An online toy and hobby brand wants a wooden walking robot that children from eight build at home and then start with a clap. Parents buy it as a first lesson in mechanisms and simple electronics, so the moving parts should stay in view. At a clap the robot walks forward for a few seconds and stops by itself. While it walks, its arms swing and its head shakes from side to side. Its own noise must not start it again.

It is sold as a kit in a flat parcel. Most returns of such kits come from parts crushed in the post and from building mistakes. The builder has small hand tools, but no glue or soldering iron. Cells put in backwards, or leads plugged into the wrong place, must do no harm. It walks indoors, on tables and smooth floors, and gets picked up by whatever a child can grip.

| Need | Target or limit |
|---|---|
| Yearly volume | 20,000 kits |
| Size, standing or walking | at most 200 high, 140 wide, 140 deep (mm) |
| Mass with cells | at most 250 g |
| Supply | 3 V from household cells, 0.6 W while walking |
| Run after a clap | 4 to 6 s |
| Distance for one clap, on a table | at least 70 mm |
| Fingertip push on the head | 10 N without damage |
| Parcel thickness | at most 40 mm |
| Cost of the packed kit, without cells | at most 8 USD |
| Toy safety | EN 71-1 and EN IEC 62115 |

The designer's answer:

## What the limits ask of the drive

At 250 g the robot weighs 2.45 N. The hardest static moment comes when one foot lifts all of it. Children also grip the head, so a pull there must run into solid plates. At 8 USD I can afford one motor, and it has to make the legs, arms and head move.

## One motor, two legs half a turn apart

A motor for each leg would cost more, and the two would drift out of step until both feet lifted together. One gearmotor with a shaft end on each side keeps the feet half a turn apart for good.

Each leg is a single rigid plate. Its lower part hangs on a crank pin with a 6 mm throw, and a slot in its top slides on a steel rod 56.5 mm above the crankshaft. The sole stands 34 mm below the pin, so it travels 12 x (56.5 + 34) / 56.5 = 19 mm against the body, or 38 mm a turn for both feet. At 40 rpm and 5.2 s the crank makes 3.5 turns: 133 mm without slip.

Lifting the limit weight takes 2.45 N x 6 mm = 15 mN m. At 3 V the gearmotor stalls at about 85 mN m, and I rate it at a quarter of that, 21. At stall a pin pushes with 85 / 6 = 14 N.

The leg's load sits 20 mm outside the gearbox face. That bends the flatted nylon shaft with 49 N mm, under 6 MPa at the flats. A stall's 14 N gives 27 MPa, against a yield of about 50 for moist nylon. That leaves out the notch where the flats end and the harder push near dead centre. Both have to be worked out before the shaft can go without an outer bearing.

## Where a 70 mm motor goes

Laid fore and aft, the motor would reach 53 mm behind the crankshaft. With the cells behind it, the load would end about 70 mm back, well past heels at 50 mm. So it stands upright with its shaft at the bottom, between two walls 25 mm apart. The two AA cells go behind the rear wall and the sound board in front of the front wall. The torso is 40 mm wide and 79 mm high.

## Letting it waddle to shake the head

A cam and linkage could shake the head, at the price of more parts. I let the walk do it. Each foot has two crossbars, whose inner tips stop 2.5 mm short of the centre line. When one foot lifts by 12 mm, the robot tips over those tips on to the raised foot's outer tips, 60 mm away: atan(12/60) = 11.3 degrees. Bars that passed the centre line would hold it upright on one foot, and the head would stay still.

The head sits loosely on the neck's shoulders and leans up to 12 degrees each way. Its centre of mass is about 24 mm above shoulders 2.5 mm wide, so it leaves its stop at 12 - atan(1.25/24) = 9 degrees of roll. A step gives 11.3.

A hook on the neck passes over a flat key in the head. The key lies in slots of the front frame, front rib and bulkhead, so lifting the robot by its head loads those plates and spares the thin skin.

The arms borrow the legs' motion too. Each arm turns on the shoulder rod, and a pin 29 mm behind it runs in a short slot of the leg. As the leg rises and falls by 12 mm, the arm swings about 27 degrees.

## Flat plates, and a skin that ships flat

The kit has 48 plywood pieces in 31 shapes. Dies for each shape would cost too much, and a router leaves round inside corners that a square tenon can't enter. A laser cuts square mortises, 1.76 mm screw pilots and 1.3 mm screw slits without tools. All pieces but one are 2.5 mm ply, printed before cutting.

Ply varies from 2.3 to 2.7 mm, so mortises are 2.7 across it. The grip comes along the tenon, between laser-cut edges: the mortise is 0.2 shorter where it holds by itself, and 0.1 where a screw helps.

A ready-made box for the head would take up the parcel's thickness and could be crushed. The skin is a flat 1.2 mm strip that the builder folds. Unslit, it would stretch 0.6 / 10.6 = 6% at the corners, and wood would crack. Thirteen staggered rows of slits at each corner let narrow strips twist instead. A bulkhead and two ribs back the corners against fingers.

## Crank pins that neither clamp nor unscrew

A screw as the pin would either clamp the leg or work loose. I use a cold-headed steel pin with a shoulder. Its knurled tail is pressed into three plates until the shoulder seats, which fixes the leg's end float at 0.4 mm. The leg turns on it in a moulded acetal bush.

On each shaft end sit two keyed hubs, a cap, a disc and a cover, drawn together by two screws from the inside. A third screw holds the cap to the shaft. The shoulder rod and arm pins are 2 mm spring steel, kept in place by soft moulded collars. Bush and collar are the only plastic parts that need moulds of ours.

## Hearing a clap, and forgiving mistakes

Recognising words needs a processor and software. A loud sound is enough here, so a microphone, a one-transistor amplifier and a timer switch the motor on for 5.2 s. The amplifier is muted during the run and for 0.9 s after it. The board fits in a 4 mm gap behind the chest, and a heart-shaped hole lets the clap in and the lamp's light out.

A transistor blocks reversed cells. The battery's plug has two poles and the motor's has three with the middle one unused, so swapped leads complete no circuit. The 1.1 A resettable fuse on the board guards against shorts beyond it; one in the holder or its leads still has to be tried. The fuse won't trip at the motor's 1 A stall; the timer ends that. No lead crosses a moving joint.

Bought parts are the gearmotor, the battery holder with its switch, the cells, microphone, plugs and sockets, two M3 bolts with nuts, and 30 tapping screws of one diameter.

## Building it and getting back in

1. Bolt the motor between its plates, add the front wall with the board, plug in the leads, and add the rear wall with the holder.
2. Press on the side plates, then fit the bottom, the top with neck and spanner, and the chest.
3. Fit the cranks, the shoulder rod, then each leg with its arm. Press in the crank pins.
4. Build the head, set it on the neck, slide in the key and screw on the face.

Four screws free the chest and two more the board, and loops in the leads let the board come forward to be unplugged. The holder has only 1.5 mm beside it, too little for fingers, so a ribbon lifts the cells out.

## Check against the brief

- **Volume:** not shown. Two small moulds suit 20,000 kits, but the cutting time of 20,000 x 48 = 960,000 pieces a year has to be worked out.
- **Size:** met. It is at most 176 mm high and about 119 deep at full stride. It is 115 wide standing, and about 120 as the head falls over.
- **Mass:** met, at an estimated 175 to 200 g.
- **Supply:** 3 V met; 0.2 A x 3 V = 0.6 W is an estimate, to be tested.
- **Run:** to be tested; 5.2 s is nominal, and the timing parts may run at most 15% long.
- **Distance:** to be tested; I expect about 85 mm after slip.
- **10 N on the head:** to be tested; I estimate 10 MPa in the corner strips. A sideways push also bends the neck, which the key's gap narrows to 6.35 mm; that stress is still to be calculated.
- **Parcel:** to be tested. The thickest piece, the motor on its side, is 24.3 mm; the packing isn't laid out.
- **Cost:** not costed. One motor, no cutting dies and a word-free circuit serve it.
- **Toy safety:** to be tested. The arm pins stand 4 mm and the shoulder rod 1 mm out of their collars as bare steel, and must first be shortened or capped.
- **Own noise and lifting:** to be tested, with the sounds that outlast the 0.9 s mute and with a grip on arms or spanner.
- **Tools:** no glue or solder is needed, but the locknuts need a small spanner. Whether a child can press the crank pins home by hand is to be tested.

Three more weak spots stay open. On very grippy floors the torque may peak near 35 mN m, over the rating though under stall; that asks for slicker soles or a stronger gearmotor. The pressed crank pins make a leg hard to take off again, so the kit needs a puller for them. The steel rod runs directly in plywood slots, and their wear needs a life test.

design.py (build123d, millimetres) builds the pieces and their assembly, and ends with product, the parts list, where each made piece names the folder of its shop programs. Its other words: bodies: what moves as one, the first standing still; joins: how the copies of a body hold; joints: a tree, each at 0 in the pose drawn; flexible: thin and springy; stops: copies that meet at the end of a range; loops: pins that close a linkage; cables: drawn only; order: each copy with the way it comes from, and how far; show: about six seconds of the product at work; along: threaded on before the wire is fixed; in_place: wound, tied or threaded where it sits; yearly: how many are made in a year; spec: the ratings, loads, sizes and flows of such a product; drives: what moves each axis; balances: it walks, flies, swims or balances. Part 1 of 2:

FILE: design.py
"""Clap-started walking robot, a kit of laser-cut plywood. One gearmotor works both legs and both arms, and the waddle rocks the head."""
import math

from build123d import *


# Torso sizes count from the crankshaft: x to the robot's left, y to its back, z up.
# Plates are drawn flat, with their mid-plane at z = 0.

# ---- Stock and fits
PLY = 2.5
PRESS = 0.2  # a mortise that holds by itself is this much shorter than its tenon: twice the laser's scatter
SNUG = 0.1  # the same where a screw holds the joint
LEAD_IN = 0.4  # chamfer on pressed tenons
PLAY = 0.2  # a mortise that only locates is this much over, and so is every mortise across the ply, which runs from 2.3 to 2.7
RUN = 0.3  # a running hole is this much over its pin
SCREW_D, SCREW_PITCH, SCREW_HEAD_D, SCREW_HEAD_H = 2.2, 0.8, 4.2, 1.8  # PB 2.2: pan head, flat tail
SCREW_L = {"Lock screw": 3, "Short screw": 6, "Screw": 7, "Long screw": 12, "Holder screw": 5}
SCREW_TAIL_D, SCREW_TAIL_L, HEAD_ROOM = 1.6, 0.5, 4.8
PILOT, CLEAR = 1.76, 2.4
SCREW_SLIT = (5, 1.3)  # an edge slit takes a screw that comes through the next plate
ROD_D, ROD_CHAMFER = 2, 0.3

# ---- Torso
TORSO_W, TORSO_R = 40, 3
TORSO_FRONT, TORSO_BACK = -19, 32  # the side plates' edges
TORSO_BOTTOM, TORSO_TOP = -17, 62
INNER_W = TORSO_W - 2 * PLY
SIDE_X = (TORSO_W - PLY) / 2
FLOOR_Z, CEILING_Z = TORSO_BOTTOM + PLY, TORSO_TOP - PLY
WALL_GAP = 25  # between front and rear wall
WALL_Y, WALL_OUT = (WALL_GAP + PLY) / 2, WALL_GAP / 2 + PLY
FRONT_TENONS = [(10.5, 32.5)]  # heights of the walls' tenons in the side plates
REAR_TENONS = [(0, 10), (40, 50)]
WALL_FEET = [(-8, -3), (3, 8)]  # tenons on each side of a screw slit
REAR_CREST = (-6, 6)  # the rear wall's tenon in the top plate
SIDE_FOOT = (-8, 20)  # the side plate's tab in the bottom plate
SIDE_CRESTS = [(TORSO_FRONT, 9), (21, 27)]  # where the side plate comes up beside the top plate
SIDE_R = 2  # the side plate's front corners
BACK_NOTCH_Z, BACK_NOTCH_DEPTH = (-7, -4), 9
CHEST_SCREWS = [(x, z) for x in (-14, 14) for z in (-10, 55)]
HEART_AT, HEART_LOBE, HEART_TIP = (-5, 31.5), 1.2, 2.3
ROD_Y, ROD_Z, ROD_L = -1, 56.5, 76

# ---- Gearmotor: TT type, upright, shaft at the bottom
MOTOR_L, GEARBOX_W, GEARBOX_T = 70, 22.5, 18.8
GEARBOX_NOSE, GEARBOX_TAIL = 11.3, 26.3  # its ends, from the shaft
SHAFT_D, SHAFT_FLATS, SHAFT_OUT = 5.4, 3.7, 9
SHAFT_END = GEARBOX_T / 2 + SHAFT_OUT
BOLT_Z, BOLT_PITCH, BOLT_CLEAR = 20.5, 17.5, 3.2
LUG_AT, LUG_D, LUG_T = 14.3, 5.4, 3
MOTOR_END = MOTOR_L - LUG_AT - LUG_D / 2
MOTOR_TAB_Z, MOTOR_TAB_X = MOTOR_END - 5, 9.2
MOTOR_PLATE_X, MOTOR_PLATE_H, MOTOR_TENON = (GEARBOX_T + PLY) / 2, 14, 9

# ---- Cranks
THROW, DISC_D = 6, 25
HUB_D, HUB_HOLE, STACK_SCREW_R = 19, 20, 6
DISC_FACE = SHAFT_END + 3 * PLY
PIN_HEAD_D, PIN_HEAD_H = 4.2, 1  # the crank pin's plain, flat head
JOURNAL_D, PIN_TAIL_D, PIN_TAIL_L = 2.4, 1.9, 7  # the shoulder between journal and knurled tail sets the leg's end float
BUSH_FLANGE_D, BUSH_FLANGE_L = 5.2, 1.7
BUSH_D, BUSH_NOSE, BUSH_POCKET = 4, PLY + PLAY, 4.7  # one nose is pressed into the leg, the other runs free in the crank cover
BUSH_BORE, BUSH_L = JOURNAL_D + PLAY, BUSH_FLANGE_L + 2 * BUSH_NOSE
END_FLOAT = 0.4
JOURNAL_L = BUSH_L + END_FLOAT

# ---- Legs, from the crank pin
LEG_X = 29.25
LEG_IN, LEG_OUT = LEG_X - PLY / 2, LEG_X + PLY / 2
SOLE, SKID_L, SKID_H, TOE_H = -34, 100, 15, 20
LEG_TOP, LEG_TOP_R, LEG_W, WAIST_W = 73, 4.5, 20, 11.5
WAIST_FROM, WAIST_TO, WAIST_RAMP = 10.5, 41, 4
GUIDE_FROM, GUIDE_TO = 46, 67.5  # centres of the guide slot's ends
LOBE_Z, LOBE_R, LOBE_ROOT = 51, 4.5, 14  # the lobe behind the arm that swings it
LOBE_SLOT = 3.5  # the arm pin's travel, with room at both ends
BAR_Y = 40
BAR_OUT, BAR_IN = 27, 28  # the crossbar's arms, from the leg's outer face
BAR_OUT_H, BAR_IN_H = 8.3, 5
BAR_BLOCK_W, BAR_BLOCK_H = 8, 18.5
BAR_TENON, BAR_TENON_OUT = (8, 16), 5.4
LOCK_AT = (-PLY - SCREW_HEAD_D / 2, sum(BAR_TENON) / 2)  # the screw's head bears on the skid's inner face

# ---- Arms, from the shoulder
ARM_X = LEG_X + PLY + RUN
ARM_OUT = ARM_X + PLY / 2
SHOULDER_R, CORNER_R, ELBOW_R = 7.3, 6.8, 7.2
ARM_LINK, LINK_W = 29, 13
UPPER_ARM, UPPER_ARM_ANGLE, UPPER_ARM_W = 29.5, 253, 12.4
FOREARM, FOREARM_ANGLE, FOREARM_W = 42, 191, 10
CUFF_FROM, CUFF_AT, CUFF_TO, CUFF_W, WRIST_W = 19, 25.5, 33, 12.6, 7.4
CLAW_R, FINGER_W, FINGER_TIP = 10.4, 4.8, (5.2, 4.8)
ARM_PIN_L = 18
COLLAR_D, COLLAR_L, COLLAR_BORE, COLLAR_DRAFT = 5.2, 3.5, 1.75, 1  # soft: it stretches 0.25 over the rod

# ---- Head, from its centre; y as in the torso
HEAD_W, HEAD_H = 53, 41
WRAP_T = 1.2  # the thickest ply that the shop takes round these corners; ribs back it instead of full ply
HEAD_R = 10 + WRAP_T  # the least bend radius and the wrap
FACE_Y, HEAD_BACK = -22, 24.5
HEAD_MID = 3.5  # ears, antenna and neck
WRAP_FRONT, WRAP_BACK = FACE_Y + 2 * PLY, HEAD_BACK - PLY
SIDE_TAB, TOP_TAB, SEAM = 8, 10, 0.2
SLIT_ROWS, SLIT_PITCH = 13, 7  # rows at each corner, degrees apart
SLIT_MARGIN, SLIT_BRIDGE = 4, 4  # wood at both ends of a closed slit, and between the two that open to the edges
SLIT_W = 0.4  # it leaves strips 0.9 wide
SLIT_GAPE, SLIT_GAPE_L = 0.85, 6  # a closed slit widens in its middle to the narrowest opening that the laser cuts in this ply
RIB_EDGE, RIB_Y = HEAD_H / 2 - WRAP_T, (WRAP_FRONT + SLIT_MARGIN, WRAP_BACK - SLIT_MARGIN)
RIB_WINDOW, RIB_WINDOW_Z = (40, 8), -4.5
FACE_SCREWS = [(x, z) for x in (-21, 21) for z in (-15.5, 15.5)]
EAR_H, EAR_OUT, EAR_R, EAR_SCREW = 17, 7, 5, 3.3
CROWN_W, TIE_W, TIE_Z, RIB_SEAT = 20, 24, 4, 19
BASE_W, BASE_L, BASE_BUMP = 16, 26, 3.5
BASE_SCREWS = [(-4.5, 9.5), (4.5, -9.5)]
ANTENNA_FOOT, ANTENNA_NECK, ANTENNA_H, ANTENNA_BALL = 9.6, 6.2, 11.7, 4.1
ANTENNA_ROOT = 12.6  # its wide root is shut in under the base
SEAT_W, SEAT_L = 24, 28
SEAT_TENONS = [(-9.5, -5), (5, 9.5)]  # the bulkhead's, through the wrap's ends and the seat

# ---- Neck: the seat rocks on the neck's shoulders until the hook meets the bulkhead's arch
NECK_AXIS, NECK_SWING = 75.5, 12
NECK_FRONT, NECK_BACK = -10.5, 15.5
HEAD_RISE = (HEAD_H + PLY) / 2  # from the axis, in the middle of the seat, to the head's centre
SEAT_SLOT = PLY / math.cos(math.radians(NECK_SWING)) + PLY * math.tan(math.radians(NECK_SWING))  # what the leaning neck takes up
NECK_FEET, NECK_SCREW_Y = [(-9, -4.5), (2, 10)], -1.5
NECK_TENON, HOOK_TOP, HOOK_AT, HOOK_GAP = 16, 16, 8.5, 4  # the tenon's width, the heights of its top and of the gap's middle above the axis, and the gap's own height
NECK_WINDOW = (5, NECK_TENON + 1)  # in the wrap
ARCH_W = PLY * math.cos(math.radians(NECK_SWING)) + 2 * HOOK_TOP * math.sin(math.radians(NECK_SWING))
KEY_W, KEY_Z = 16, HOOK_AT - HEAD_RISE

# ---- Spanner on its two posts
POST_X, POST_TENON, POST_TOE, POST_FRONT = 6.25, (23.5, 29.5), 22, 27.5
SPANNER_Y, SPANNER_Z, SPANNER_W = 35.75, 79.5, 9
SPANNER_TENON = 4.5
SPANNER_EYE, SPANNER_JAW, JAW_R, JAW_GAP = -22.5, 16, 9.5, 5.4

# ---- Sound board, between front wall and chest
BOARD_W, BOARD_H, BOARD_R, BOARD_T, BOARD_Z = 33, 26, 1.5, 1.2, 38.5
BOARD_SCREWS = [(-13, 10), (13, -10)]
MIC_AT, MIC_D, MIC_H, MIC_PITCH = (0, -7), 4, 1.5, 1.7
SOCKET_X, SOCKET_Y, SOCKET_PITCH = 13, 2.5, 2  # JST PH; the place of pin 1, which is plus and uppermost
BATTERY_POLES, MOTOR_POLES = 2, 3  # they differ, so that the leads can't be swapped; the motor's middle pole is unused
SOCKET_W, SOCKET_END, SOCKET_H = 4.5, 1.95, 6  # the housing ends SOCKET_END beyond its outer pins
SOCKET_WALL, SOCKET_DEPTH, PLUG_GRIP, SOCKET_HOLE = 0.5, 4.5, 2, 0.75
SOCKET_ROOM = 3  # from the pins to the edges of their window in the front wall

# ---- Holder for two AA cells (IEC R6), with its switch at the top
HOLDER_L, HOLDER_W, HOLDER_H, HOLDER_WALL, HOLDER_Z = 58, 32, 15, 1.5, 16
CELL_D, CELL_L, CELL_PITCH, BAY_W = 14.3, 50.3, 15, 14.6
CELL_AXIS = HOLDER_WALL + CELL_D / 2
CONTACT_T, CONTACT_NUB = 0.4, 0.5
SPRING_SEAT = HOLDER_L / 2 - HOLDER_WALL - CONTACT_T
CELL_TIP = SPRING_SEAT - CONTACT_NUB
SWITCH_L, SWITCH_TRAVEL, KNOB = 8, 3, 3.4
HOLDER_SCREWS = [(-22, -12), (18, 12)]  # along and across the holder
RIBBON_W, RIBBON_T, RIBBON_END = 8, 0.15, -13  # both its ends, across the holder
TAG_X, TAG_Z, TAG_L = 13, (47, 51), 1.5
WIRE_D, LOOP_Z = 1.2, 30

CRANK_UP = 37
RIGHT, LEFT = -1, 1
SIDES = (RIGHT, LEFT)
POLES = {LEFT: BATTERY_POLES, RIGHT: MOTOR_POLES}
POLE_Y = {s: [SOCKET_Y - k * SOCKET_PITCH for k in range(POLES[s])] for s in SIDES}
PIN = {s: (s * THROW * math.cos(math.radians(CRANK_UP)), -s * THROW * math.sin(math.radians(CRANK_UP))) for s in SIDES}
LEG_TILT = {s: math.degrees(math.atan2(y - ROD_Y, ROD_Z - z)) for s, (y, z) in PIN.items()}
ARM_TILT = {s: LEG_TILT[s] + math.degrees(math.asin((LOBE_Z - math.hypot(y - ROD_Y, ROD_Z - z)) / ARM_LINK)) for s, (y, z) in PIN.items()}
TORSO = Pos(0, 0, -SOLE) * Rot(-LEG_TILT[LEFT], 0, 0) * Pos(0, -PIN[LEFT][0], -PIN[LEFT][1])
CRANK = TORSO * Rot(-CRANK_UP, 0, 0)
STACK = {s: CRANK * Plane((0, 0, 0), x_dir=(0, s, 0), z_dir=(s, 0, 0)).location for s in SIDES}  # x to the pin, z outward
LEG = {s: TORSO * Pos(0, *PIN[s]) * Rot(LEG_TILT[s], 0, 0) for s in SIDES}
ARM = {s: TORSO * Pos(0, ROD_Y, ROD_Z) * Rot(ARM_TILT[s], 0, 0) for s in SIDES}
HEAD = TORSO * Pos(0, 0, NECK_AXIS) * Rot(0, -NECK_SWING, 0) * Pos(0, 0, HEAD_RISE)
MOTOR = Plane((-GEARBOX_T / 2, 0, 0), x_dir=(0, 0, -1), z_dir=(1, 0, 0)).location
BOARD = TORSO * Pos(0, -WALL_OUT, BOARD_Z) * Plane.XZ.location
HOLDER = TORSO * Plane((0, WALL_OUT, HOLDER_Z), x_dir=(0, 0, 1), z_dir=(0, 1, 0)).location
FACING, SIDEWAYS = Plane.XZ.location, Plane.YZ.location  # how upright plates stand
UP, DOWN, FORE, AFT = (0, 0, 1), (0, 0, -1), (0, -1, 0), (0, 1, 0)
ON_BASE = (Align.CENTER, Align.CENTER, Align.MIN)


# ---- Sketch features that the plates share
def outline(*corners):
    """A closed outline through (u, v), or (u, v, radius) where the corner is rounded."""
    with BuildSketch() as shape:
        with BuildLine():
            Polyline(*[c[:2] for c in corners], close=True)
        make_face()
        for u, v, radius in (c for c in corners if len(c) == 3):
            fillet(shape.vertices().sort_by_distance((u, v, 0))[0], radius)
    return shape.sketch


def mirrored(corners):
    """The corners of a whole outline from those of its right half."""
    return [*corners, *[(-u, *rest) for u, *rest in reversed(corners)]]


def about(middle, size=PLY):
    return middle - size / 2, middle + size / 2


def patch(us, vs, grow=0.0, mode=Mode.ADD):
    """A rectangle between two ranges."""
    with Locations((sum(us) / 2, sum(vs) / 2)):
        Rectangle(abs(us[1] - us[0]) + grow, abs(vs[1] - vs[0]) + grow, mode=mode)


def mortise(us, vs, fit=0.0):
    patch(us, vs, fit, Mode.SUBTRACT)


def tight_mortise(us, vs, grip=PRESS):
    """It grips on the tenon's cut edges, and has play across the ply."""
    wide, high = abs(us[1] - us[0]), abs(vs[1] - vs[0])
    with Locations((sum(us) / 2, sum(vs) / 2)):
        Rectangle(*((wide - grip, high + PLAY) if wide > high else (wide + PLAY, high - grip)), mode=Mode.SUBTRACT)


def tenon(us, vs):
    """A rectangle with a lead-in at each corner; its root lies inside the plate."""
    with BuildSketch() as shape:
        patch(us, vs)
        chamfer(shape.vertices(), LEAD_IN)
    return shape.sketch


def holes(diameter, *places):
    with Locations(*places):
        Circle(diameter / 2, mode=Mode.SUBTRACT)


def slit(u, v, angle):
    """A screw slit that runs into the plate from the point (u, v) of its edge."""
    with Locations(Pos(u, v) * Rot(0, 0, angle)):
        Rectangle(2 * SCREW_SLIT[0], SCREW_SLIT[1], mode=Mode.SUBTRACT)


# ---- Torso plates
def make_chest_plate():
    with BuildPart() as plate:
        with BuildSketch():
            with Locations((0, (TORSO_BOTTOM + TORSO_TOP) / 2)):
                RectangleRounded(TORSO_W, TORSO_TOP - TORSO_BOTTOM, TORSO_R)
            holes(CLEAR, *CHEST_SCREWS)
            x, z = HEART_AT  # the lamp shines out and the clap comes in through the heart
            lobe = HEART_LOBE * math.sqrt(0.5)
            holes(2 * HEART_LOBE, (x - lobe, z + lobe), (x + lobe, z + lobe))
            add(outline((x, z - HEART_TIP), (x + 2 * lobe, z), (x, z + lobe), (x - 2 * lobe, z)), mode=Mode.SUBTRACT)
        extrude(amount=PLY / 2, both=True)
    return plate.part


def make_side_plate():
    low, high = BACK_NOTCH_Z
    root = TORSO_BACK - BACK_NOTCH_DEPTH
    with BuildPart() as plate:
        with BuildSketch() as shape:
            add(outline((TORSO_FRONT, FLOOR_Z), (TORSO_BACK, FLOOR_Z), (TORSO_BACK, low, 2), (root, low, 1), (root, high, 1),
                        (TORSO_BACK, high, 2.5), (TORSO_BACK, CEILING_Z), (TORSO_FRONT, CEILING_Z)))
            patch(SIDE_FOOT, (TORSO_BOTTOM, FLOOR_Z))
            for crest in SIDE_CRESTS:
                patch(crest, (CEILING_Z, TORSO_TOP))
            fillet(shape.vertices().group_by(Axis.X)[0], SIDE_R)
            for y, tenons in ((-WALL_Y, FRONT_TENONS), (WALL_Y, REAR_TENONS)):
                for heights in tenons:
                    tight_mortise(about(y), heights)
            holes(HUB_HOLE, (0, 0))  # the hubs turn in it
            holes(ROD_D + PLAY / 2, (ROD_Y, ROD_Z))  # the rod slips through, and its collars hold it
        extrude(amount=PLY / 2, both=True)
    return plate.part


def wall_blank(side_tenons):
    """What both walls have: tenons for the side and bottom plates, and mortises for the motor plates."""
    patch(about(0, INNER_W), (FLOOR_Z, CEILING_Z))
    for heights in side_tenons:
        add(tenon(about(0, TORSO_W), heights))
    for foot in WALL_FEET:
        patch(foot, (TORSO_BOTTOM, FLOOR_Z))
    slit(0, FLOOR_Z, 90)
    for s in SIDES:
        tight_mortise(about(s * MOTOR_PLATE_X), about(BOLT_Z, MOTOR_TENON))


def make_front_wall():
    with BuildPart() as plate:
        with BuildSketch():
            wall_blank(FRONT_TENONS)
            for foot in WALL_FEET:
                patch(foot, (CEILING_Z, TORSO_TOP))
            slit(0, CEILING_Z, -90)
            holes(PILOT, *CHEST_SCREWS, *[(x, BOARD_Z + z) for x, z in BOARD_SCREWS])
            for s in SIDES:  # the board's sockets look through to the motor
                mortise((s * SOCKET_X, s * TORSO_W / 2), (BOARD_Z + POLE_Y[s][-1], BOARD_Z + SOCKET_Y), 2 * SOCKET_ROOM)
        extrude(amount=PLY / 2, both=True)
    return plate.part


def make_rear_wall():
    with BuildPart() as plate:
        with BuildSketch():
            wall_blank(REAR_TENONS)
            add(tenon(REAR_CREST, (CEILING_Z - PLY, TORSO_TOP)))
            holes(PILOT, *[(across, HOLDER_Z + along) for along, across in HOLDER_SCREWS])
            with Locations((TAG_X, sum(TAG_Z) / 2)):  # the battery leads and their plug pass here
                RectangleRounded(5, 8, 1, mode=Mode.SUBTRACT)
        extrude(amount=PLY / 2, both=True)
    return plate.part


def deck_blank():
    add(outline(*mirrored([(TORSO_W / 2, TORSO_FRONT), (TORSO_W / 2, TORSO_BACK, TORSO_R)])))


def make_bottom_plate():
    with BuildPart() as plate:
        with BuildSketch():
            deck_blank()
            for s in SIDES:
                mortise(about(s * SIDE_X), SIDE_FOOT, PLAY)
                for foot in WALL_FEET:
                    mortise(foot, about(s * WALL_Y), PLAY)
                holes(CLEAR, (0, s * WALL_Y))
            mortise(about(0, LUG_T), about(0, LUG_D), 2 * PLAY)  # for the gearbox's lug
        extrude(amount=PLY / 2, both=True)
    return plate.part


def make_top_plate():
    with BuildPart() as plate:
        with BuildSketch():
            deck_blank()
            for s in SIDES:
                for crest in SIDE_CRESTS:
                    mortise(about(s * SIDE_X), crest, PLAY)
                tight_mortise(about(s * POST_X), POST_TENON)
            for foot in WALL_FEET:
                mortise(foot, about(-WALL_Y), PLAY)
            tight_mortise(REAR_CREST, about(WALL_Y))
            for foot in NECK_FEET:
                tight_mortise(about(0), foot, SNUG)
            holes(CLEAR, (0, -WALL_Y), (0, NECK_SCREW_Y))
        extrude(amount=PLY / 2, both=True)
    return plate.part


def make_motor_plate():
    with BuildPart() as plate:
        with BuildSketch():
            Rectangle(WALL_GAP, MOTOR_PLATE_H)
            add(tenon(about(0, 2 * WALL_OUT), about(0, MOTOR_TENON)))
            holes(BOLT_CLEAR, (-BOLT_PITCH / 2, 0), (BOLT_PITCH / 2, 0))
        extrude(amount=PLY / 2, both=True)
    return plate.part


def make_neck():
    front, back = NECK_FRONT, NECK_BACK
    nose, nape = about(HEAD_MID, NECK_TENON)
    shoulder, top = NECK_AXIS - SEAT_SLOT / 2, NECK_AXIS + HOOK_TOP
    with BuildPart() as plate:
        with BuildSketch():
            add(outline((front, TORSO_TOP), (back, TORSO_TOP), (back, shoulder, 2), (nape, shoulder), (nape, top, 1.5),
                        (nose, top, 1.5), (nose, shoulder), (front, shoulder, 2)))
            for foot in NECK_FEET:
                add(tenon(foot, (CEILING_Z, TORSO_TOP + PLY)))
            slit(NECK_SCREW_Y, TORSO_TOP, 90)
            mortise((nose, HEAD_MID + PLY / 2 + 2 * PLAY), about(NECK_AXIS + HOOK_AT, HOOK_GAP))  # the hook over the key
        extrude(amount=PLY / 2, both=True)
    return plate.part


def make_spanner_post():
    face, rear = about(SPANNER_Y)
    ledge, top = about(SPANNER_Z, SPANNER_W)
    with BuildPart() as plate:
        with BuildSketch():
            add(outline((POST_TOE, TORSO_TOP), (TORSO_BACK, TORSO_TOP), (rear, ledge - 4, 6), (rear, ledge), (face, ledge), (face, top),
                        (POST_FRONT + 0.5, top, 1.5), (POST_FRONT, TORSO_TOP + 3.5, 3), (POST_TOE, TORSO_TOP + 3, 1.5)))
            add(tenon(POST_TENON, (CEILING_Z, TORSO_TOP + PLY)))
            add(tenon((face - PLY, rear), about(SPANNER_Z, SPANNER_TENON)))
        extrude(amount=PLY / 2, both=True)
    return plate.part


def make_spanner():
    with BuildPart() as plate:
        with BuildSketch() as shape:
            SlotCenterPoint(((SPANNER_EYE + SPANNER_JAW) / 2, 0), (SPANNER_EYE, 0), SPANNER_W)
            with Locations((SPANNER_JAW, 0)):
                Circle(JAW_R)
                add(outline((0, 0), (1.5, -JAW_GAP / 2), (JAW_R, -JAW_GAP / 2), (JAW_R, JAW_GAP / 2), (1.5, JAW_GAP / 2)), mode=Mode.SUBTRACT)
            fillet(shape.vertices().group_by(Axis.X)[-1], 0.8)
            holes(CLEAR, (SPANNER_EYE, 0))
            for s in SIDES:
                tight_mortise(about(s * POST_X), about(0, SPANNER_TENON))
        extrude(amount=PLY / 2, both=True)
    return plate.part


# ---- Cranks: two keyed hubs, a cap, a disc and its cover on each end of the shaft, drawn together by two screws from the inside
STACK_SCREWS = [(0, -STACK_SCREW_R), (0, STACK_SCREW_R)]


def make_keyed_hub():
    with BuildSketch() as flatted:  # TT gearmotor shaft, 5.4 with flats 3.7 apart
        Circle((SHAFT_D - SNUG) / 2)
        Rectangle(SHAFT_D, SHAFT_FLATS - SNUG, mode=Mode.INTERSECT)
    with BuildPart() as plate:
        with BuildSketch():
            Circle(HUB_D / 2)
            add(flatted.sketch, mode=Mode.SUBTRACT)
            holes(CLEAR, *STACK_SCREWS)
            holes(PILOT, (-THROW, 0), (THROW, 0))  # for the crank pin, whichever way round the hub lies
        extrude(amount=PLY / 2, both=True)
    return plate.part


def make_hub_cap():  # the axial screw clamps it on the shaft's end
    with BuildPart() as plate:
        with BuildSketch():
            Circle(HUB_D / 2)
            holes(CLEAR, (0, 0), *STACK_SCREWS)
            holes(PILOT, (THROW, 0))
        extrude(amount=PLY / 2, both=True)
    return plate.part


def crank_ply(pin_hole):
    with BuildPart() as plate:
        with BuildSketch():
            Circle(DISC_D / 2)
            holes(HEAD_ROOM, (0, 0))  # lets the axial screw through
            holes(PILOT, *STACK_SCREWS)
            holes(pin_hole, (THROW, 0))
        extrude(amount=PLY / 2, both=True)
    return plate.part


def make_crank_disc():
    return crank_ply(PILOT)


def make_crank_cover():  # the tips of the stack's screws end in it, clear of the leg
    return crank_ply(BUSH_POCKET)


def crank_pin_profile():
    """Radius and height of each corner; the shoulder stands at height 0."""
    tail, journal, head, top = PIN_TAIL_D / 2, JOURNAL_D / 2, PIN_HEAD_D / 2, JOURNAL_L + PIN_HEAD_H
    return [(0, -PIN_TAIL_L), (tail - ROD_CHAMFER, -PIN_TAIL_L), (tail, 2 * ROD_CHAMFER - PIN_TAIL_L), (tail, 0), (journal, 0), (journal, JOURNAL_L),
            (head, JOURNAL_L), (head, top - ROD_CHAMFER), (head - ROD_CHAMFER, top), (0, top)]


def make_crank_pin():  # pressed home to its shoulder on the crank disc
    with BuildPart() as pin:
        with BuildSketch(Plane.XZ):
            Polygon(*crank_pin_profile(), align=None)
        revolve(axis=Axis.Z)
    return pin.part


def make_leg_bush():  # alike at both ends, and long, so that the leg can't cock against the pin's head
    with BuildPart() as bush:
        Cylinder(BUSH_D / 2, BUSH_L)
        Cylinder(BUSH_BORE / 2, BUSH_L, mode=Mode.SUBTRACT)
        chamfer(bush.edges().filter_by(GeomType.CIRCLE), 0.2)
        with BuildSketch():
            Circle(BUSH_FLANGE_D / 2)
            Circle(BUSH_BORE / 2, mode=Mode.SUBTRACT)
        extrude(amount=BUSH_FLANGE_L / 2, both=True)
    return bush.part


# ---- Legs and arms
def make_leg():
    end, half, waist = SKID_L / 2, LEG_W / 2, WAIST_W / 2
    deck, toe = SOLE + SKID_H, SOLE + TOE_H
    lower_half = [(waist, WAIST_TO), (waist, WAIST_FROM), (half, WAIST_FROM - WAIST_RAMP), (half, deck), (BAR_Y - 6, deck, 2),
                  (BAR_Y - 1.5, toe, 3), (BAR_Y + 4.5, toe, 3), (end, toe - 7, 6), (end, SOLE, 1.5)]
    lobe_low, lobe_high = about(LOBE_Z, 2 * LOBE_R)
    with BuildPart() as plate:
        with BuildSketch():
            add(outline(*mirrored(lower_half), (-half, WAIST_TO + WAIST_RAMP), (-half, LEG_TOP, LEG_TOP_R), (half, LEG_TOP, LEG_TOP_R),
                        (half, lobe_high + 3), (LOBE_ROOT, lobe_high), (LOBE_ROOT, lobe_low - 1)))
            add(outline((LOBE_ROOT, lobe_low - 1), (ARM_LINK, lobe_low), (ARM_LINK, lobe_high), (LOBE_ROOT, lobe_high)))
            with Locations((ARM_LINK, LOBE_Z)):
                Circle(LOBE_R)
            with Locations((ARM_LINK + 0.5 - LOBE_SLOT / 2, LOBE_Z)):
                SlotCenterToCenter(LOBE_SLOT, ROD_D + RUN, mode=Mode.SUBTRACT)
            with Locations((0, (GUIDE_FROM + GUIDE_TO) / 2)):
                SlotCenterToCenter(GUIDE_TO - GUIDE_FROM, ROD_D + RUN, rotation=90, mode=Mode.SUBTRACT)
            holes(BUSH_D - PRESS, (0, 0))
            for y in (-BAR_Y, BAR_Y):
                mortise(about(y, PLY + PLAY), (SOLE, SOLE + BAR_IN_H))
                tight_mortise(about(y), [SOLE + h for h in BAR_TENON], SNUG)
        extrude(amount=PLY / 2, both=True)
    return plate.part


def make_crossbar():
    low, high = BAR_TENON
    tip = -PLY - BAR_TENON_OUT
    with BuildPart() as plate:
        with BuildSketch():
            add(outline((-BAR_IN, 0, 1), (BAR_OUT, 0, 1.5), (BAR_OUT, BAR_OUT_H, 2), (BAR_BLOCK_W + 2, BAR_OUT_H), (BAR_BLOCK_W, BAR_OUT_H + 3),
                        (BAR_BLOCK_W, BAR_BLOCK_H, 2), (0, BAR_BLOCK_H), (0, high), (tip, high, 2), (tip, low, 2), (0, low),
                        (0, BAR_IN_H), (-BAR_IN, BAR_IN_H, 2)))
            holes(PILOT, LOCK_AT)
        extrude(amount=PLY / 2, both=True)
    return plate.part


def limb(start, end, width):
    """A bar of the arm along x, with its corners cut back where it meets the discs."""
    side = [(start, width / 2 - 2.5), (start + 2.5, width / 2), (end - 3, width / 2), (end, width / 2 - 2.5)]
    return outline(*side, *[(u, -v) for u, v in reversed(side)])


def make_arm():
    corner = Pos(ARM_LINK, 0) * Rot(0, 0, UPPER_ARM_ANGLE)
    elbow = Pos((corner * Pos(UPPER_ARM, 0)).position) * Rot(0, 0, FOREARM_ANGLE)
    claw = elbow * Pos(FOREARM, 0)
    knuckle = CLAW_R - FINGER_W / 2
    with BuildSketch() as forearm:
        with BuildLine():
            for s in SIDES:
                Polyline((0, 0), (0, s * FOREARM_W / 2), (CUFF_FROM, s * FOREARM_W / 2))
                ThreePointArc((CUFF_FROM, s * FOREARM_W / 2), (CUFF_AT, s * CUFF_W / 2), (CUFF_TO, s * WRIST_W / 2))
            Line((CUFF_TO, -WRIST_W / 2), (CUFF_TO, WRIST_W / 2))
        make_face()
    with BuildPart() as plate:
        with BuildSketch():
            with Locations(claw):
                Circle(CLAW_R)
                Circle(CLAW_R - FINGER_W, mode=Mode.SUBTRACT)
                Rectangle(CLAW_R, 2 * CLAW_R, align=(Align.MIN, Align.CENTER), mode=Mode.SUBTRACT)
                for s in SIDES:
                    SlotCenterPoint((FINGER_TIP[0] / 2, s * (knuckle + FINGER_TIP[1]) / 2), (0, s * knuckle), FINGER_W)
            with Locations(elbow):
                Circle(ELBOW_R)
                add(forearm.sketch)
            with Locations(corner):
                Circle(CORNER_R)
                add(limb(4, UPPER_ARM - 4.5, UPPER_ARM_W))
            Circle(SHOULDER_R)
            add(limb(4.5, ARM_LINK - 4, LINK_W))
            holes(ROD_D + RUN, (0, 0))
            holes(ROD_D - PRESS, (ARM_LINK, 0))
        extrude(amount=PLY / 2, both=True)
    return plate.part


def steel_rod(length):
    with BuildPart() as rod:
        Cylinder(ROD_D / 2, length, align=ON_BASE)
        chamfer(rod.edges().filter_by(GeomType.CIRCLE), ROD_CHAMFER)
    return rod.part


def make_shoulder_rod():
    return steel_rod(ROD_L)


def make_arm_pin():
    return steel_rod(ARM_PIN_L)


def make_collar():
    with BuildPart() as collar:
        Cone(COLLAR_D / 2, COLLAR_D / 2 - COLLAR_L * math.tan(math.radians(COLLAR_DRAFT)), COLLAR_L, align=ON_BASE)
        fillet(collar.edges().group_by(Axis.Z)[-1], 0.9)
        Cylinder(COLLAR_BORE / 2, COLLAR_L, align=ON_BASE, mode=Mode.SUBTRACT)
        Cone(COLLAR_BORE / 2 + 0.3, COLLAR_BORE / 2, 0.3, align=ON_BASE, mode=Mode.SUBTRACT)  # lead-in for the rod
    return collar.part


# ---- Head
def make_face_plate():
    with BuildPart() as plate:
        with BuildSketch():
            RectangleRounded(HEAD_W, HEAD_H, HEAD_R)
            holes(CLEAR, *FACE_SCREWS)
        extrude(amount=PLY / 2, both=True)
    return plate.part


def frame_blank():
    """What both ends of the head have: notches for the wrap's tabs, and mortises for the tie."""
    RectangleRounded(HEAD_W, HEAD_H, HEAD_R)
    for s in SIDES:
        mortise((s * (HEAD_W / 2 - WRAP_T), s * HEAD_W / 2), about(0, SIDE_TAB + PLAY))
        mortise(about(0, TOP_TAB + PLAY), (s * (HEAD_H / 2 - WRAP_T), s * HEAD_H / 2))
    for foot in WALL_FEET:
        tight_mortise(foot, about(TIE_Z))


def make_front_frame():
    with BuildPart() as plate:
        with BuildSketch():
            frame_blank()
            holes(PILOT, *FACE_SCREWS)
            mortise(about(0, KEY_W), about(KEY_Z), PLAY)  # the face plate shuts the key in
        extrude(amount=PLY / 2, both=True)
    return plate.part


def make_rear_plate():
    with BuildPart() as plate:
        with BuildSketch():
            frame_blank()
        extrude(amount=PLY / 2, both=True)
    return plate.part


def ear_outline(root):
    tip = HEAD_W / 2 + EAR_OUT
    return outline((root, -EAR_H / 2), (tip, -EAR_H / 2, EAR_R), (tip, EAR_H / 2, EAR_R), (root, EAR_H / 2))


def rib_blank(tie_seat):
    """What the three plates under the wrap have: its inner outline, a notch that grips the crown, a mortise for the tie and a slot for the key."""
    RectangleRounded(HEAD_W - 2 * WRAP_T, 2 * RIB_EDGE, HEAD_R - WRAP_T)
    mortise(about(0, CROWN_W - PRESS), (RIB_EDGE - PLY, RIB_EDGE))
    tight_mortise(about(0, tie_seat), about(TIE_Z))
    mortise(about(0, KEY_W), about(KEY_Z), PLAY)


def make_head_rib():  # carries the slit corners near each edge of the wrap
    with BuildPart() as plate:
        with BuildSketch():
            rib_blank(RIB_SEAT)
            with Locations((0, RIB_WINDOW_Z)):
                RectangleRounded(*RIB_WINDOW, 3, mode=Mode.SUBTRACT)
        extrude(amount=PLY / 2, both=True)
    return plate.part


def make_bulkhead():  # carries wrap, seat and key, and is the middle ply of both ears
    with BuildPart() as plate:
        with BuildSketch():
            rib_blank(TIE_W)  # the key's edges lie in its slot, so that a pull on the head never reaches the wrap
            with PolarLocations(0, 2):
                add(ear_outline(HEAD_W / 2 - PLY))
                holes(PILOT, (HEAD_W / 2 + EAR_SCREW, 0))
            for foot in SEAT_TENONS:
                add(tenon(foot, (-HEAD_H / 2 - PLY, PLY - RIB_EDGE)))
            mortise(about(0, ARCH_W), (-RIB_EDGE, HOOK_TOP + 1 - HEAD_RISE))  # the neck's hook swings between its sides
        extrude(amount=PLY / 2, both=True)
    return plate.part


def make_head_tie():  # bulkhead, ribs and both ends of the head are pressed on it, each to a shoulder
    front, back = RIB_Y[0] + PLY / 2, RIB_Y[1] - PLY / 2
    with BuildPart() as plate:
        with BuildSketch():
            patch(about(0, TIE_W - 2 * LEAD_IN), (front, back))
            add(tenon(about(0, TIE_W), (HEAD_MID - PLY, HEAD_MID + PLY)))  # the bulkhead's seat
            patch(about(0, TIE_W + 2 * PLY), (HEAD_MID + PLY / 2, HEAD_MID + 2 * PLY))
            add(tenon(about(0, RIB_SEAT), (WRAP_FRONT, WRAP_BACK)))
            for foot in WALL_FEET:
                add(tenon(foot, (WRAP_FRONT - PLY, HEAD_BACK)))
        extrude(amount=PLY / 2, both=True)
    return plate.part


def make_crown_plate():  # pressed into bulkhead and ribs, it gives the antenna's screws a hold under the thin wrap
    with BuildPart() as plate:
        with BuildSketch():
            patch(about(0, CROWN_W), (WRAP_FRONT, WRAP_BACK))
            holes(PILOT, *[(x, HEAD_MID + y) for x, y in BASE_SCREWS])
            mortise(about(0, ANTENNA_ROOT), about(HEAD_MID), PLAY)
        extrude(amount=PLY / 2, both=True)
    return plate.part


def bent_slit(*half):
    """The room of one slit in a corner, from the corners of its right half in the flat strip. Folding narrows it inside and opens it outside."""
    neutral = HEAD_R - WRAP_T / 2
    with BuildPart() as room:
        for radius in (neutral - WRAP_T, neutral + WRAP_T):
            with BuildSketch(Plane.XY.offset(radius)):
                add(outline(*mirrored([(u * radius / neutral, v) for u, v in half])))
        loft(ruled=True)
    return room.part


def make_head_wrap():  # a flat strip, drawn as the builder has folded it round bulkhead and ribs
    depth, middle = WRAP_BACK - WRAP_FRONT, (WRAP_FRONT + WRAP_BACK) / 2
    reach = depth / 2 - SLIT_MARGIN
    closed_slit = [bent_slit((SLIT_W / 2, -reach), (SLIT_W / 2, -SLIT_GAPE_L / 2), (SLIT_GAPE / 2, 0), (SLIT_W / 2, SLIT_GAPE_L / 2), (SLIT_W / 2, reach))]
    open_slits = [bent_slit((SLIT_W / 2, s * SLIT_BRIDGE / 2), (SLIT_W / 2, s * depth / 2)) for s in SIDES]
    corners = [Pos(sx * (HEAD_W / 2 - HEAD_R), middle, sz * (HEAD_H / 2 - HEAD_R)) * Rot(0, math.degrees(math.atan2(sx, sz)), 0) for sx in SIDES for sz in SIDES]
    with BuildPart() as wrap:
        with BuildSketch(Plane.XZ.offset(-middle)):
            RectangleRounded(HEAD_W, HEAD_H, HEAD_R)
            RectangleRounded(HEAD_W - 2 * WRAP_T, 2 * RIB_EDGE, HEAD_R - WRAP_T, mode=Mode.SUBTRACT)
        extrude(amount=depth / 2, both=True)
        for s in SIDES:  # tabs in the notches of the head's ends
            with Locations((s * (HEAD_W - WRAP_T) / 2, middle, 0)):
                Box(WRAP_T, depth + 2 * PLY, SIDE_TAB)
            with Locations((0, middle, s * (HEAD_H - WRAP_T) / 2)):
                Box(TOP_TAB, depth + 2 * PLY, WRAP_T)
        with Locations((0, HEAD_MID, 0)):  # the ears come through
            Box(HEAD_W, PLY + PLAY, EAR_H + PLAY, mode=Mode.SUBTRACT)
        with BuildSketch(Plane.XY.offset(HEAD_H / 2)):  # for the antenna's root and its base's screws
            patch(about(0, ANTENNA_ROOT), about(HEAD_MID), PLAY)
            with Locations(*[(x, HEAD_MID + y) for x, y in BASE_SCREWS]):
                Circle(CLEAR / 2)
        extrude(amount=-WRAP_T, mode=Mode.SUBTRACT)
        with BuildSketch(Plane.XY.offset(-HEAD_H / 2)):  # seam and neck window; each end hooks on a tenon of the bulkhead
            Rectangle(SEAM, 2 * depth)
            patch(about(0, NECK_WINDOW[0]), about(HEAD_MID, NECK_WINDOW[1]))
            for foot in SEAT_TENONS:
                patch(foot, about(HEAD_MID), PLAY)
        extrude(amount=WRAP_T, mode=Mode.SUBTRACT)
        for first, slits in enumerate((closed_slit, open_slits)):  # staggered slits: the strips between them twist, and the corner bends
            turns = [(row - (SLIT_ROWS - 1) / 2) * SLIT_PITCH for row in range(first, SLIT_ROWS, 2)]
            with Locations(*[corner * Rot(0, turn, 0) for corner in corners for turn in turns]):
                add(slits, mode=Mode.SUBTRACT)
    return wrap.part


def ear_ply(hole):
    with BuildPart() as plate:
        with BuildSketch():
            add(ear_outline(HEAD_W / 2))
            holes(hole, (HEAD_W / 2 + EAR_SCREW, 0))
        extrude(amount=PLY / 2, both=True)
    return plate.part


def make_ear_front():
    return ear_ply(CLEAR)


def make_ear_back():
    return ear_ply(PILOT)


def make_antenna_base():
    with BuildPart() as plate:
        with BuildSketch():
            RectangleRounded(BASE_W, BASE_L, 2.5)
            SlotCenterToCenter(BASE_L - 2, 2 * BASE_BUMP, rotation=90)
            holes(CLEAR, *BASE_SCREWS)
            mortise(about(0, ANTENNA_FOOT), about(0), PLAY)
        extrude(amount=PLY / 2, both=True)
    return plate.part


def make_antenna():
    with BuildPart() as plate:
        with BuildSketch():
            add(outline(*mirrored([(ANTENNA_FOOT / 2, 0), (ANTENNA_FOOT / 2, 2, 4), (ANTENNA_NECK / 2, ANTENNA_H - 2.5)])))
            with Locations((0, ANTENNA_H)):
                Circle(ANTENNA_BALL)
            patch(about(0, ANTENNA_FOOT), (-PLY, 0))
            patch(about(0, ANTENNA_ROOT), (-2 * PLY - WRAP_T, -PLY))
        extrude(amount=PLY / 2, both=True)
    return plate.part


def make_neck_seat():  # pressed on the bulkhead's tenons, it shuts the wrap's ends in
    with BuildPart() as plate:
        with BuildSketch():
            RectangleRounded(SEAT_W, SEAT_L, 2.5)
            for foot in SEAT_TENONS:
                tight_mortise(foot, about(0))
            Rectangle(SEAT_SLOT + PLAY, NECK_TENON + RUN, mode=Mode.SUBTRACT)
        extrude(amount=PLY / 2, both=True)
    return plate.part


def make_neck_key():  # slides in under the neck's hook before the face is screwed on
    front, tip = WRAP_FRONT - PLY, HEAD_MID + PLY / 2
    with BuildPart() as plate:
        with BuildSketch():
            add(outline(*mirrored([(KEY_W / 2, front), (KEY_W / 2, tip, 0.8)])))
        extrude(amount=PLY / 2, both=True)
    return plate.part


# ---- Electrics
def make_sound_board():
    with BuildPart() as board:
        with BuildSketch():
            RectangleRounded(BOARD_W, BOARD_H, BOARD_R)
            holes(CLEAR, *BOARD_SCREWS)
            holes(SOCKET_HOLE, *[(s * SOCKET_X, y) for s in SIDES for y in POLE_Y[s]])
        extrude(amount=BOARD_T)
    return board.part


def make_microphone():
    with BuildPart() as mic:
        with Locations((0, 0, 0.2)):
            Cylinder(MIC_D / 2, MIC_H, align=ON_BASE)
        fillet(mic.edges().group_by(Axis.Z)[-1], 0.25)
        with Locations((-MIC_PITCH / 2, 0), (MIC_PITCH / 2, 0)):  # solder pads
            Cylinder(0.45, 0.2, align=ON_BASE)
        with Locations((0, 0, 0.2 + MIC_H)):  # sound port
            Cylinder(0.4, 1, mode=Mode.SUBTRACT)
    return mic.part


def socket_length(poles):
    return (poles - 1) * SOCKET_PITCH + 2 * SOCKET_END


def plug_nose(poles, grow=0.0):
    """The section that a JST PH plug and its socket share, with the key on one side."""
    Rectangle(SOCKET_W - 2 * SOCKET_WALL + grow, socket_length(poles) - 2 * SOCKET_WALL + grow)
    patch((0, SOCKET_W / 2), about(0, (poles - 1) * SOCKET_PITCH - 1 + grow))


def make_socket(poles=BATTERY_POLES):
    with BuildPart() as socket:
        Box(SOCKET_W, socket_length(poles), SOCKET_H, align=ON_BASE)
        with BuildSketch(Plane.XY.offset(SOCKET_H)):
            plug_nose(poles)
        extrude(amount=-SOCKET_DEPTH, mode=Mode.SUBTRACT)
        with Locations((0, 0, -3.4)), GridLocations(0, SOCKET_PITCH, 1, poles):
            Box(0.5, 0.5, 8.6, align=ON_BASE)
    return socket.part


def make_plug(poles=BATTERY_POLES):
    with BuildPart() as plug:
        Box(SOCKET_W, socket_length(poles), PLUG_GRIP, align=ON_BASE)
        with BuildSketch():
            plug_nose(poles, 0.04)
            with GridLocations(0, SOCKET_PITCH, 1, poles):
                Rectangle(0.5, 0.5, mode=Mode.SUBTRACT)
        extrude(amount=-SOCKET_DEPTH)
    return plug.part


def make_motor_socket():
    return make_socket(MOTOR_POLES)


def make_motor_plug():
    return make_plug(MOTOR_POLES)


def make_gearbox():
    middle = (GEARBOX_NOSE - GEARBOX_TAIL) / 2
    with BuildPart() as box:
        with Locations((middle, 0)):
            Box(GEARBOX_NOSE + GEARBOX_TAIL, GEARBOX_W, GEARBOX_T, align=ON_BASE)
        fillet(box.edges().filter_by(Axis.Z).group_by(Axis.X)[-1], 5)
        fillet(box.edges().filter_by(Axis.Z).group_by(Axis.X)[0], 1.5)
        chamfer(box.faces().sort_by(Axis.Z)[-1].edges() + box.faces().sort_by(Axis.Z)[0].edges(), 0.5)
        with BuildSketch(Plane.XY.offset(GEARBOX_T / 2)):  # front lug
            with Locations((LUG_AT - 2, 0)):
                SlotCenterToCenter(4, LUG_D)
            holes(3, (LUG_AT, 0))
        extrude(amount=LUG_T / 2, both=True)
        with Locations((0, 0, GEARBOX_T)):  # ring round the shaft
            Cylinder(4.5, 0.8)
        with Locations((-11, 0, -1)):  # locating peg
            Cylinder(2, 2)
        with Locations(*[(-16, s * (GEARBOX_W / 2 - 0.1), GEARBOX_T / 2) for s in SIDES]):  # hooks for the strap
            Box(2, 1.8, 3)
        with Locations(*[(-BOLT_Z, s * BOLT_PITCH / 2) for s in SIDES]):
            Cylinder(1.5, 3 * GEARBOX_T, mode=Mode.SUBTRACT)
        Cylinder(SHAFT_D / 2 + 0.1, 3 * GEARBOX_T, mode=Mode.SUBTRACT)
    return box.part


def make_motor_can():
    with BuildPart() as can:
        with BuildSketch(Plane.YZ.offset(-GEARBOX_TAIL)):
            Circle(10.1)
            Rectangle(21, 15.1, mode=Mode.INTERSECT)
        extrude(amount=GEARBOX_TAIL + 3 - MOTOR_END)
        with BuildSketch(Plane.YZ.offset(3 - MOTOR_END)):  # rear bearing
            Circle(5)
        extrude(amount=-1)
        with Locations(*[(-MOTOR_TAB_Z, 0, s * (MOTOR_TAB_X - 1)) for s in SIDES]):  # solder tabs
            Box(0.4, 2.2, 2)
    return can.part


def make_motor_strap():
    with BuildPart() as strap:
        with BuildSketch(Plane.XY.offset(GEARBOX_T / 2)):
            patch((-MOTOR_END, -14), about(0, GEARBOX_W + 1.8))
            mortise((1 - MOTOR_END, 0), about(0, GEARBOX_W + 0.2))
        extrude(amount=2.7, both=True)
        with Locations((-16, 0, GEARBOX_T / 2)):  # windows that catch the hooks
            Box(2.4, GEARBOX_W + 4, 3.4, mode=Mode.SUBTRACT)
    return strap.part


def make_motor_shaft():
    flat_l = SHAFT_OUT + 0.5
    with BuildPart() as shaft:
        with Locations((0, 0, GEARBOX_T / 2)):
            Cylinder(SHAFT_D / 2, 2 * SHAFT_END)
        with Locations(*[(s * (SHAFT_FLATS + SHAFT_D) / 2, 0, GEARBOX_T / 2 + e * (SHAFT_END - flat_l / 2)) for s in SIDES for e in SIDES]):
            Box(SHAFT_D, SHAFT_D, flat_l, mode=Mode.SUBTRACT)
        with Locations((0, 0, GEARBOX_T + SHAFT_OUT), (0, 0, -SHAFT_OUT)):  # for the axial screws
            Cylinder(PILOT / 2, 14, mode=Mode.SUBTRACT)
    return shaft.part


SWITCH_AT = (HOLDER_L + SWITCH_L) / 2


def make_battery_holder():
    with BuildPart() as tray:
        with Locations((SWITCH_L / 2, 0)):
            Box(HOLDER_L + SWITCH_L, HOLDER_W, HOLDER_H, align=ON_BASE)
        fillet(tray.edges().filter_by(Axis.Z), 1)
        with BuildSketch(Plane.YZ):  # a bay for each cell, which snaps in past the lips
            for s in SIDES:
                patch(about(s * CELL_PITCH / 2, BAY_W), (HOLDER_WALL, CELL_AXIS + 2.2))
                patch(about(s * CELL_PITCH / 2, CELL_D - 0.6), (CELL_AXIS, HOLDER_H))
        extrude(amount=HOLDER_L / 2 - HOLDER_WALL, both=True, mode=Mode.SUBTRACT)
        with Locations((-SPRING_SEAT, 0, HOLDER_WALL)):  # the rib stops short of the bridge
            Box(2 * CONTACT_T, CELL_PITCH, HOLDER_H, align=ON_BASE, mode=Mode.SUBTRACT)
        with Locations((0, 0, CELL_AXIS)):  # the walls are low in the middle
            Box(HOLDER_L / 2, HOLDER_W, HOLDER_H, align=ON_BASE, mode=Mode.SUBTRACT)
        with Locations((0, 0, HOLDER_WALL - RIBBON_T)):  # the ribbon's way under both cells
            Box(RIBBON_W + 1, CELL_PITCH + BAY_W, HOLDER_H, align=ON_BASE, mode=Mode.SUBTRACT)
        with Locations(*[(x, y, HOLDER_WALL) for x, y in HOLDER_SCREWS]):
            Cylinder(CLEAR / 2, 2 * HOLDER_WALL, mode=Mode.SUBTRACT)
            Cone(CLEAR / 2, SCREW_HEAD_D / 2, (SCREW_HEAD_D - CLEAR) / 2, align=(Align.CENTER, Align.CENTER, Align.MAX), mode=Mode.SUBTRACT)
        with Locations((SWITCH_AT, 0, HOLDER_H - KNOB)):  # the knob's slot
            Box(KNOB + 0.1, KNOB + SWITCH_TRAVEL, KNOB, align=ON_BASE, mode=Mode.SUBTRACT)
    return tray.part


def make_holder_contacts():
    end = SPRING_SEAT + CONTACT_T / 2
    with BuildPart() as contacts:
        with Locations((-end, 0, CELL_AXIS)):  # the bridge puts the cells in series
            Box(CONTACT_T, CELL_PITCH + 11, 10)
        for s in SIDES:
            with Locations((end, s * CELL_PITCH / 2, CELL_AXIS)):
                Box(CONTACT_T, 11, 10)
            with Locations(Location((s * CELL_TIP, s * CELL_PITCH / 2, CELL_AXIS), (0, s * 90, 0))):  # meets the cell's cap
                Cylinder(2, CONTACT_NUB, align=ON_BASE)
        with Locations(*[(z - HOLDER_Z, TAG_X, -TAG_L) for z in TAG_Z]):  # lead tags; the upper one comes from the switch
            Box(CONTACT_T, 2, TAG_L, align=ON_BASE)
    return contacts.part


def make_holder_spring():
    wire = 0.6
    rise = SPRING_SEAT + CELL_TIP - CELL_L - wire / 2  # its last turn presses 0.3 into the cell's base
    coil = Helix(pitch=rise / 3, height=rise, radius=4.2, center=(0, 0, wire / 2), cone_angle=-30)
    with BuildPart() as spring:
        with BuildSketch(Plane(coil @ 0, z_dir=coil % 0)):
            Circle(wire / 2)
        sweep(path=coil, is_frenet=True)
    return spring.part

def make_holder_ribbon():  # fast to the holder's floor, it passes under both cells and back over them; a pull on its tail lifts them out
    with BuildPart() as ribbon:
        with BuildSketch(Plane.YZ):
            with Locations((CELL_PITCH / 2 - HOLDER_W / 2, CELL_AXIS)):
                SlotCenterToCenter(HOLDER_W, CELL_D + 2 * RIBBON_T)
                SlotCenterToCenter(HOLDER_W, CELL_D, mode=Mode.SUBTRACT)
            patch((RIBBON_END, HOLDER_W), (0, 2 * HOLDER_H), mode=Mode.INTERSECT)
        extrude(amount=RIBBON_W / 2, both=True)
    return ribbon.part


def make_switch_knob():
    with BuildPart() as knob:
        Box(KNOB, KNOB, KNOB + 2, align=ON_BASE)
        chamfer(knob.edges().group_by(Axis.Z)[-1], 0.4)
    return knob.part


def make_cell():
    with BuildPart() as cell:
        Cylinder(CELL_D / 2, CELL_L - 1.2, align=ON_BASE)
        chamfer(cell.edges().filter_by(GeomType.CIRCLE), 0.4)
        Cylinder(2.55, CELL_L, align=ON_BASE)
    return cell.part


# ---- Bought fasteners
def pan_screw(d, length, head_d, head_h, tip_d, tip_l):
    with BuildPart() as screw:
        with BuildSketch(Plane.XZ):
            with BuildLine():
                Polyline((head_d / 3, head_h), (0, head_h), (0, -length), (tip_d / 2, -length), (d / 2, tip_l - length), (d / 2, 0), (head_d / 2, 0), (head_d / 2, head_h / 2))
                RadiusArc((head_d / 2, head_h / 2), (head_d / 3, head_h), -0.6 * head_h)
            make_face()
        revolve(axis=Axis.Z)
        for plane in (Plane.XZ, Plane.YZ):  # cross recess
            with BuildSketch(plane):
                Polygon((-0.3, 0.3 * head_h), (0.3, 0.3 * head_h), (0.3 * head_d, head_h), (-0.3 * head_d, head_h), align=None)
            extrude(amount=0.12 * d, both=True, mode=Mode.SUBTRACT)
    return screw.part


def make_tapping_screw(name):
    return pan_screw(SCREW_D, SCREW_L[name], SCREW_HEAD_D, SCREW_HEAD_H, SCREW_TAIL_D, SCREW_TAIL_L)


def make_motor_bolt():
    return pan_screw(3, 28, 5.6, 2.4, 2.3, 0.35)


def make_motor_nut():
    with BuildPart() as nut:
        with BuildSketch():
            RegularPolygon(5.5 / 2, 6, major_radius=False)
        extrude(amount=2.4)
        with Locations((0, 0, 2.4)):  # the crown holds the nylon ring
            Cone(2.6, 2.2, 1.6, align=ON_BASE)
        Cylinder(1.5, 4, align=ON_BASE, mode=Mode.SUBTRACT)
    return nut.part


def make_holder_screw():
    length = SCREW_L["Holder screw"]
    with BuildPart() as screw:
        with BuildSketch(Plane.XZ):
            Polygon((0, 0), (0, -length), (SCREW_TAIL_D / 2, -length), (SCREW_D / 2, SCREW_TAIL_L - length), (SCREW_D / 2, (SCREW_D - SCREW_HEAD_D) / 2),
                    (SCREW_HEAD_D / 2, 0), align=None)
        revolve(axis=Axis.Z)
    return screw.part


def along(point, direction):
    """A place whose z axis points that way: a screw's head, a collar's round end."""
    return Plane(point, z_dir=direction).location


def outward(s):
    return (s, 0, 0)


CHEST_Y, TOP_Z, BOTTOM_Z = TORSO_FRONT - PLY / 2, TORSO_TOP - PLY / 2, TORSO_BOTTOM + PLY / 2
ARM_PIN_FROM = LEG_IN - PLAY - COLLAR_L - 1.5
SOCKET = {s: BOARD * Pos(s * SOCKET_X, sum(POLE_Y[s]) / POLES[s]) * Rot(0, 180, 0) for s in SIDES}  # the battery's on the left, the motor's on the right

if __name__ == "__main__":
    side, motor_plate, post, hub, cap, disc = make_side_plate(), make_motor_plate(), make_spanner_post(), make_keyed_hub(), make_hub_cap(), make_crank_disc()
    leg, crossbar, arm, arm_pin, collar, ear_front, ear_back = make_leg(), make_crossbar(), make_arm(), make_arm_pin(), make_collar(), make_ear_front(), make_ear_back()
    lock_screw, short_screw, screw, long_screw = map(make_tapping_screw, ("Lock screw", "Short screw", "Screw", "Long screw"))
    bolt, nut, holder_screw, cover = make_motor_bolt(), make_motor_nut(), make_holder_screw(), make_crank_cover()
    crank_pin, bush, rib = make_crank_pin(), make_leg_bush(), make_head_rib()
    cell, spring = make_cell(), make_holder_spring()
    assembly = Compound(children=[
        TORSO * Pos(0, -WALL_Y, 0) * FACING * make_front_wall(),  # Front wall-1
        TORSO * Pos(0, WALL_Y, 0) * FACING * make_rear_wall(),  # Rear wall-1
        *[TORSO * Pos(s * SIDE_X, 0, 0) * SIDEWAYS * side for s in SIDES],  # Side plate
        TORSO * Pos(0, 0, BOTTOM_Z) * make_bottom_plate(),  # Bottom plate-1
        TORSO * Pos(0, 0, TOP_Z) * make_top_plate(),  # Top plate-1
        TORSO * Pos(0, CHEST_Y, 0) * FACING * make_chest_plate(),  # Chest plate-1
        TORSO * SIDEWAYS * make_neck(),  # Neck-1
        *[TORSO * Pos(s * POST_X, 0, 0) * SIDEWAYS * post for s in SIDES],  # Spanner post
        TORSO * Pos(0, SPANNER_Y, SPANNER_Z) * FACING * make_spanner(),  # Spanner-1
        *[TORSO * Pos(s * MOTOR_PLATE_X, 0, BOLT_Z) * SIDEWAYS * motor_plate for s in SIDES],  # Motor plate
        TORSO * MOTOR * make_gearbox(),  # Gearbox-1
        TORSO * MOTOR * Pos(0, 0, GEARBOX_T / 2) * make_motor_can(),  # Motor can-1
        TORSO * MOTOR * make_motor_strap(),  # Motor strap-1
        CRANK * MOTOR * make_motor_shaft(),  # Motor shaft-1
        *[TORSO * along((-GEARBOX_T / 2 - PLY, s * BOLT_PITCH / 2, BOLT_Z), outward(RIGHT)) * bolt for s in SIDES],  # Motor bolt
        *[TORSO * along((GEARBOX_T / 2 + PLY, s * BOLT_PITCH / 2, BOLT_Z), outward(LEFT)) * nut for s in SIDES],  # Motor nut
        BOARD * make_sound_board(),  # Sound board-1
        BOARD * Pos(*MIC_AT, BOARD_T) * make_microphone(),  # Microphone-1
        SOCKET[LEFT] * make_socket(),  # Socket-1
        SOCKET[LEFT] * Pos(0, 0, SOCKET_H) * make_plug(),  # Plug-1
        SOCKET[RIGHT] * make_motor_socket(),  # Motor socket-1
        SOCKET[RIGHT] * Pos(0, 0, SOCKET_H) * make_motor_plug(),  # Motor plug-1
        HOLDER * make_battery_holder(),  # Battery holder-1
        HOLDER * make_holder_contacts(),  # Holder contacts-1
        *[HOLDER * along((-s * SPRING_SEAT, s * CELL_PITCH / 2, CELL_AXIS), outward(s)) * spring for s in SIDES],  # Holder spring
        HOLDER * make_holder_ribbon(),  # Holder ribbon-1
        HOLDER * Pos(SWITCH_AT, -SWITCH_TRAVEL / 2, HOLDER_H - KNOB) * make_switch_knob(),  # Switch knob-1
        *[HOLDER * along((s * (CELL_TIP - CELL_L), s * CELL_PITCH / 2, CELL_AXIS), outward(s)) * cell for s in SIDES],  # Cell
        *[HOLDER * Pos(x, y, HOLDER_WALL) * holder_screw for x, y in HOLDER_SCREWS],  # Holder screw
        *[STACK[s] * Pos(0, 0, SHAFT_END + layer * PLY) * hub for s in SIDES for layer in (-1.5, -0.5)],  # Keyed hub
        *[STACK[s] * Pos(0, 0, SHAFT_END + PLY / 2) * cap for s in SIDES],  # Hub cap
        *[STACK[s] * Pos(0, 0, SHAFT_END + 1.5 * PLY) * disc for s in SIDES],  # Crank disc
        *[STACK[s] * Pos(0, 0, DISC_FACE - PLY / 2) * cover for s in SIDES],  # Crank cover
        *[STACK[s] * along((x, y, SHAFT_END - 2 * PLY), DOWN) * long_screw for s in SIDES for x, y in STACK_SCREWS],  # Long screw
        *[STACK[s] * Pos(THROW, 0, DISC_FACE - PLY) * crank_pin for s in SIDES],  # Crank pin
        *[LEG[s] * along((s * (LEG_IN - BUSH_FLANGE_L / 2), 0, 0), outward(s)) * bush for s in SIDES],  # Leg bush
        *[LEG[s] * Pos(s * LEG_X, 0, 0) * SIDEWAYS * leg for s in SIDES],  # Leg
        *[LEG[s] * Pos(s * LEG_OUT, y, SOLE) * Rot(0, 0, 90 - 90 * s) * FACING * crossbar for s in SIDES for y in (-BAR_Y, BAR_Y)],  # Crossbar
        *[LEG[s] * along((s * (LEG_OUT + LOCK_AT[0]), end[1] * (BAR_Y + PLY / 2), SOLE + LOCK_AT[1]), end) * lock_screw for s in SIDES for end in (FORE, AFT)],  # Lock screw
        TORSO * along((-ROD_L / 2, ROD_Y, ROD_Z), outward(LEFT)) * make_shoulder_rod(),  # Shoulder rod-1
        *[ARM[s] * Pos(s * ARM_X, 0, 0) * SIDEWAYS * arm for s in SIDES],  # Arm
        *[ARM[s] * along((s * ARM_PIN_FROM, ARM_LINK, 0), outward(s)) * arm_pin for s in SIDES],  # Arm pin
        *[TORSO * along((s * TORSO_W / 2, ROD_Y, ROD_Z), outward(s)) * collar for s in SIDES],  # Collar
        *[TORSO * along((s * (LEG_IN - PLAY), ROD_Y, ROD_Z), outward(-s)) * collar for s in SIDES],  # Collar
        *[TORSO * along((s * (ARM_OUT + PLAY), ROD_Y, ROD_Z), outward(s)) * collar for s in SIDES],  # Collar
        *[ARM[s] * along((s * (LEG_IN - PLAY), ARM_LINK, 0), outward(-s)) * collar for s in SIDES],  # Collar
        *[ARM[s] * along((s * ARM_OUT, ARM_LINK, 0), outward(s)) * collar for s in SIDES],  # Collar
        HEAD * Pos(0, FACE_Y + PLY / 2, 0) * FACING * make_face_plate(),  # Face plate-1
        HEAD * Pos(0, WRAP_FRONT - PLY / 2, 0) * FACING * make_front_frame(),  # Front frame-1
        HEAD * Pos(0, HEAD_MID, 0) * FACING * make_bulkhead(),  # Bulkhead-1
        HEAD * Pos(0, WRAP_BACK + PLY / 2, 0) * FACING * make_rear_plate(),  # Rear plate-1
        HEAD * Pos(0, 0, TIE_Z) * make_head_tie(),  # Head tie-1
        *[HEAD * Pos(0, y, 0) * FACING * rib for y in RIB_Y],  # Head rib
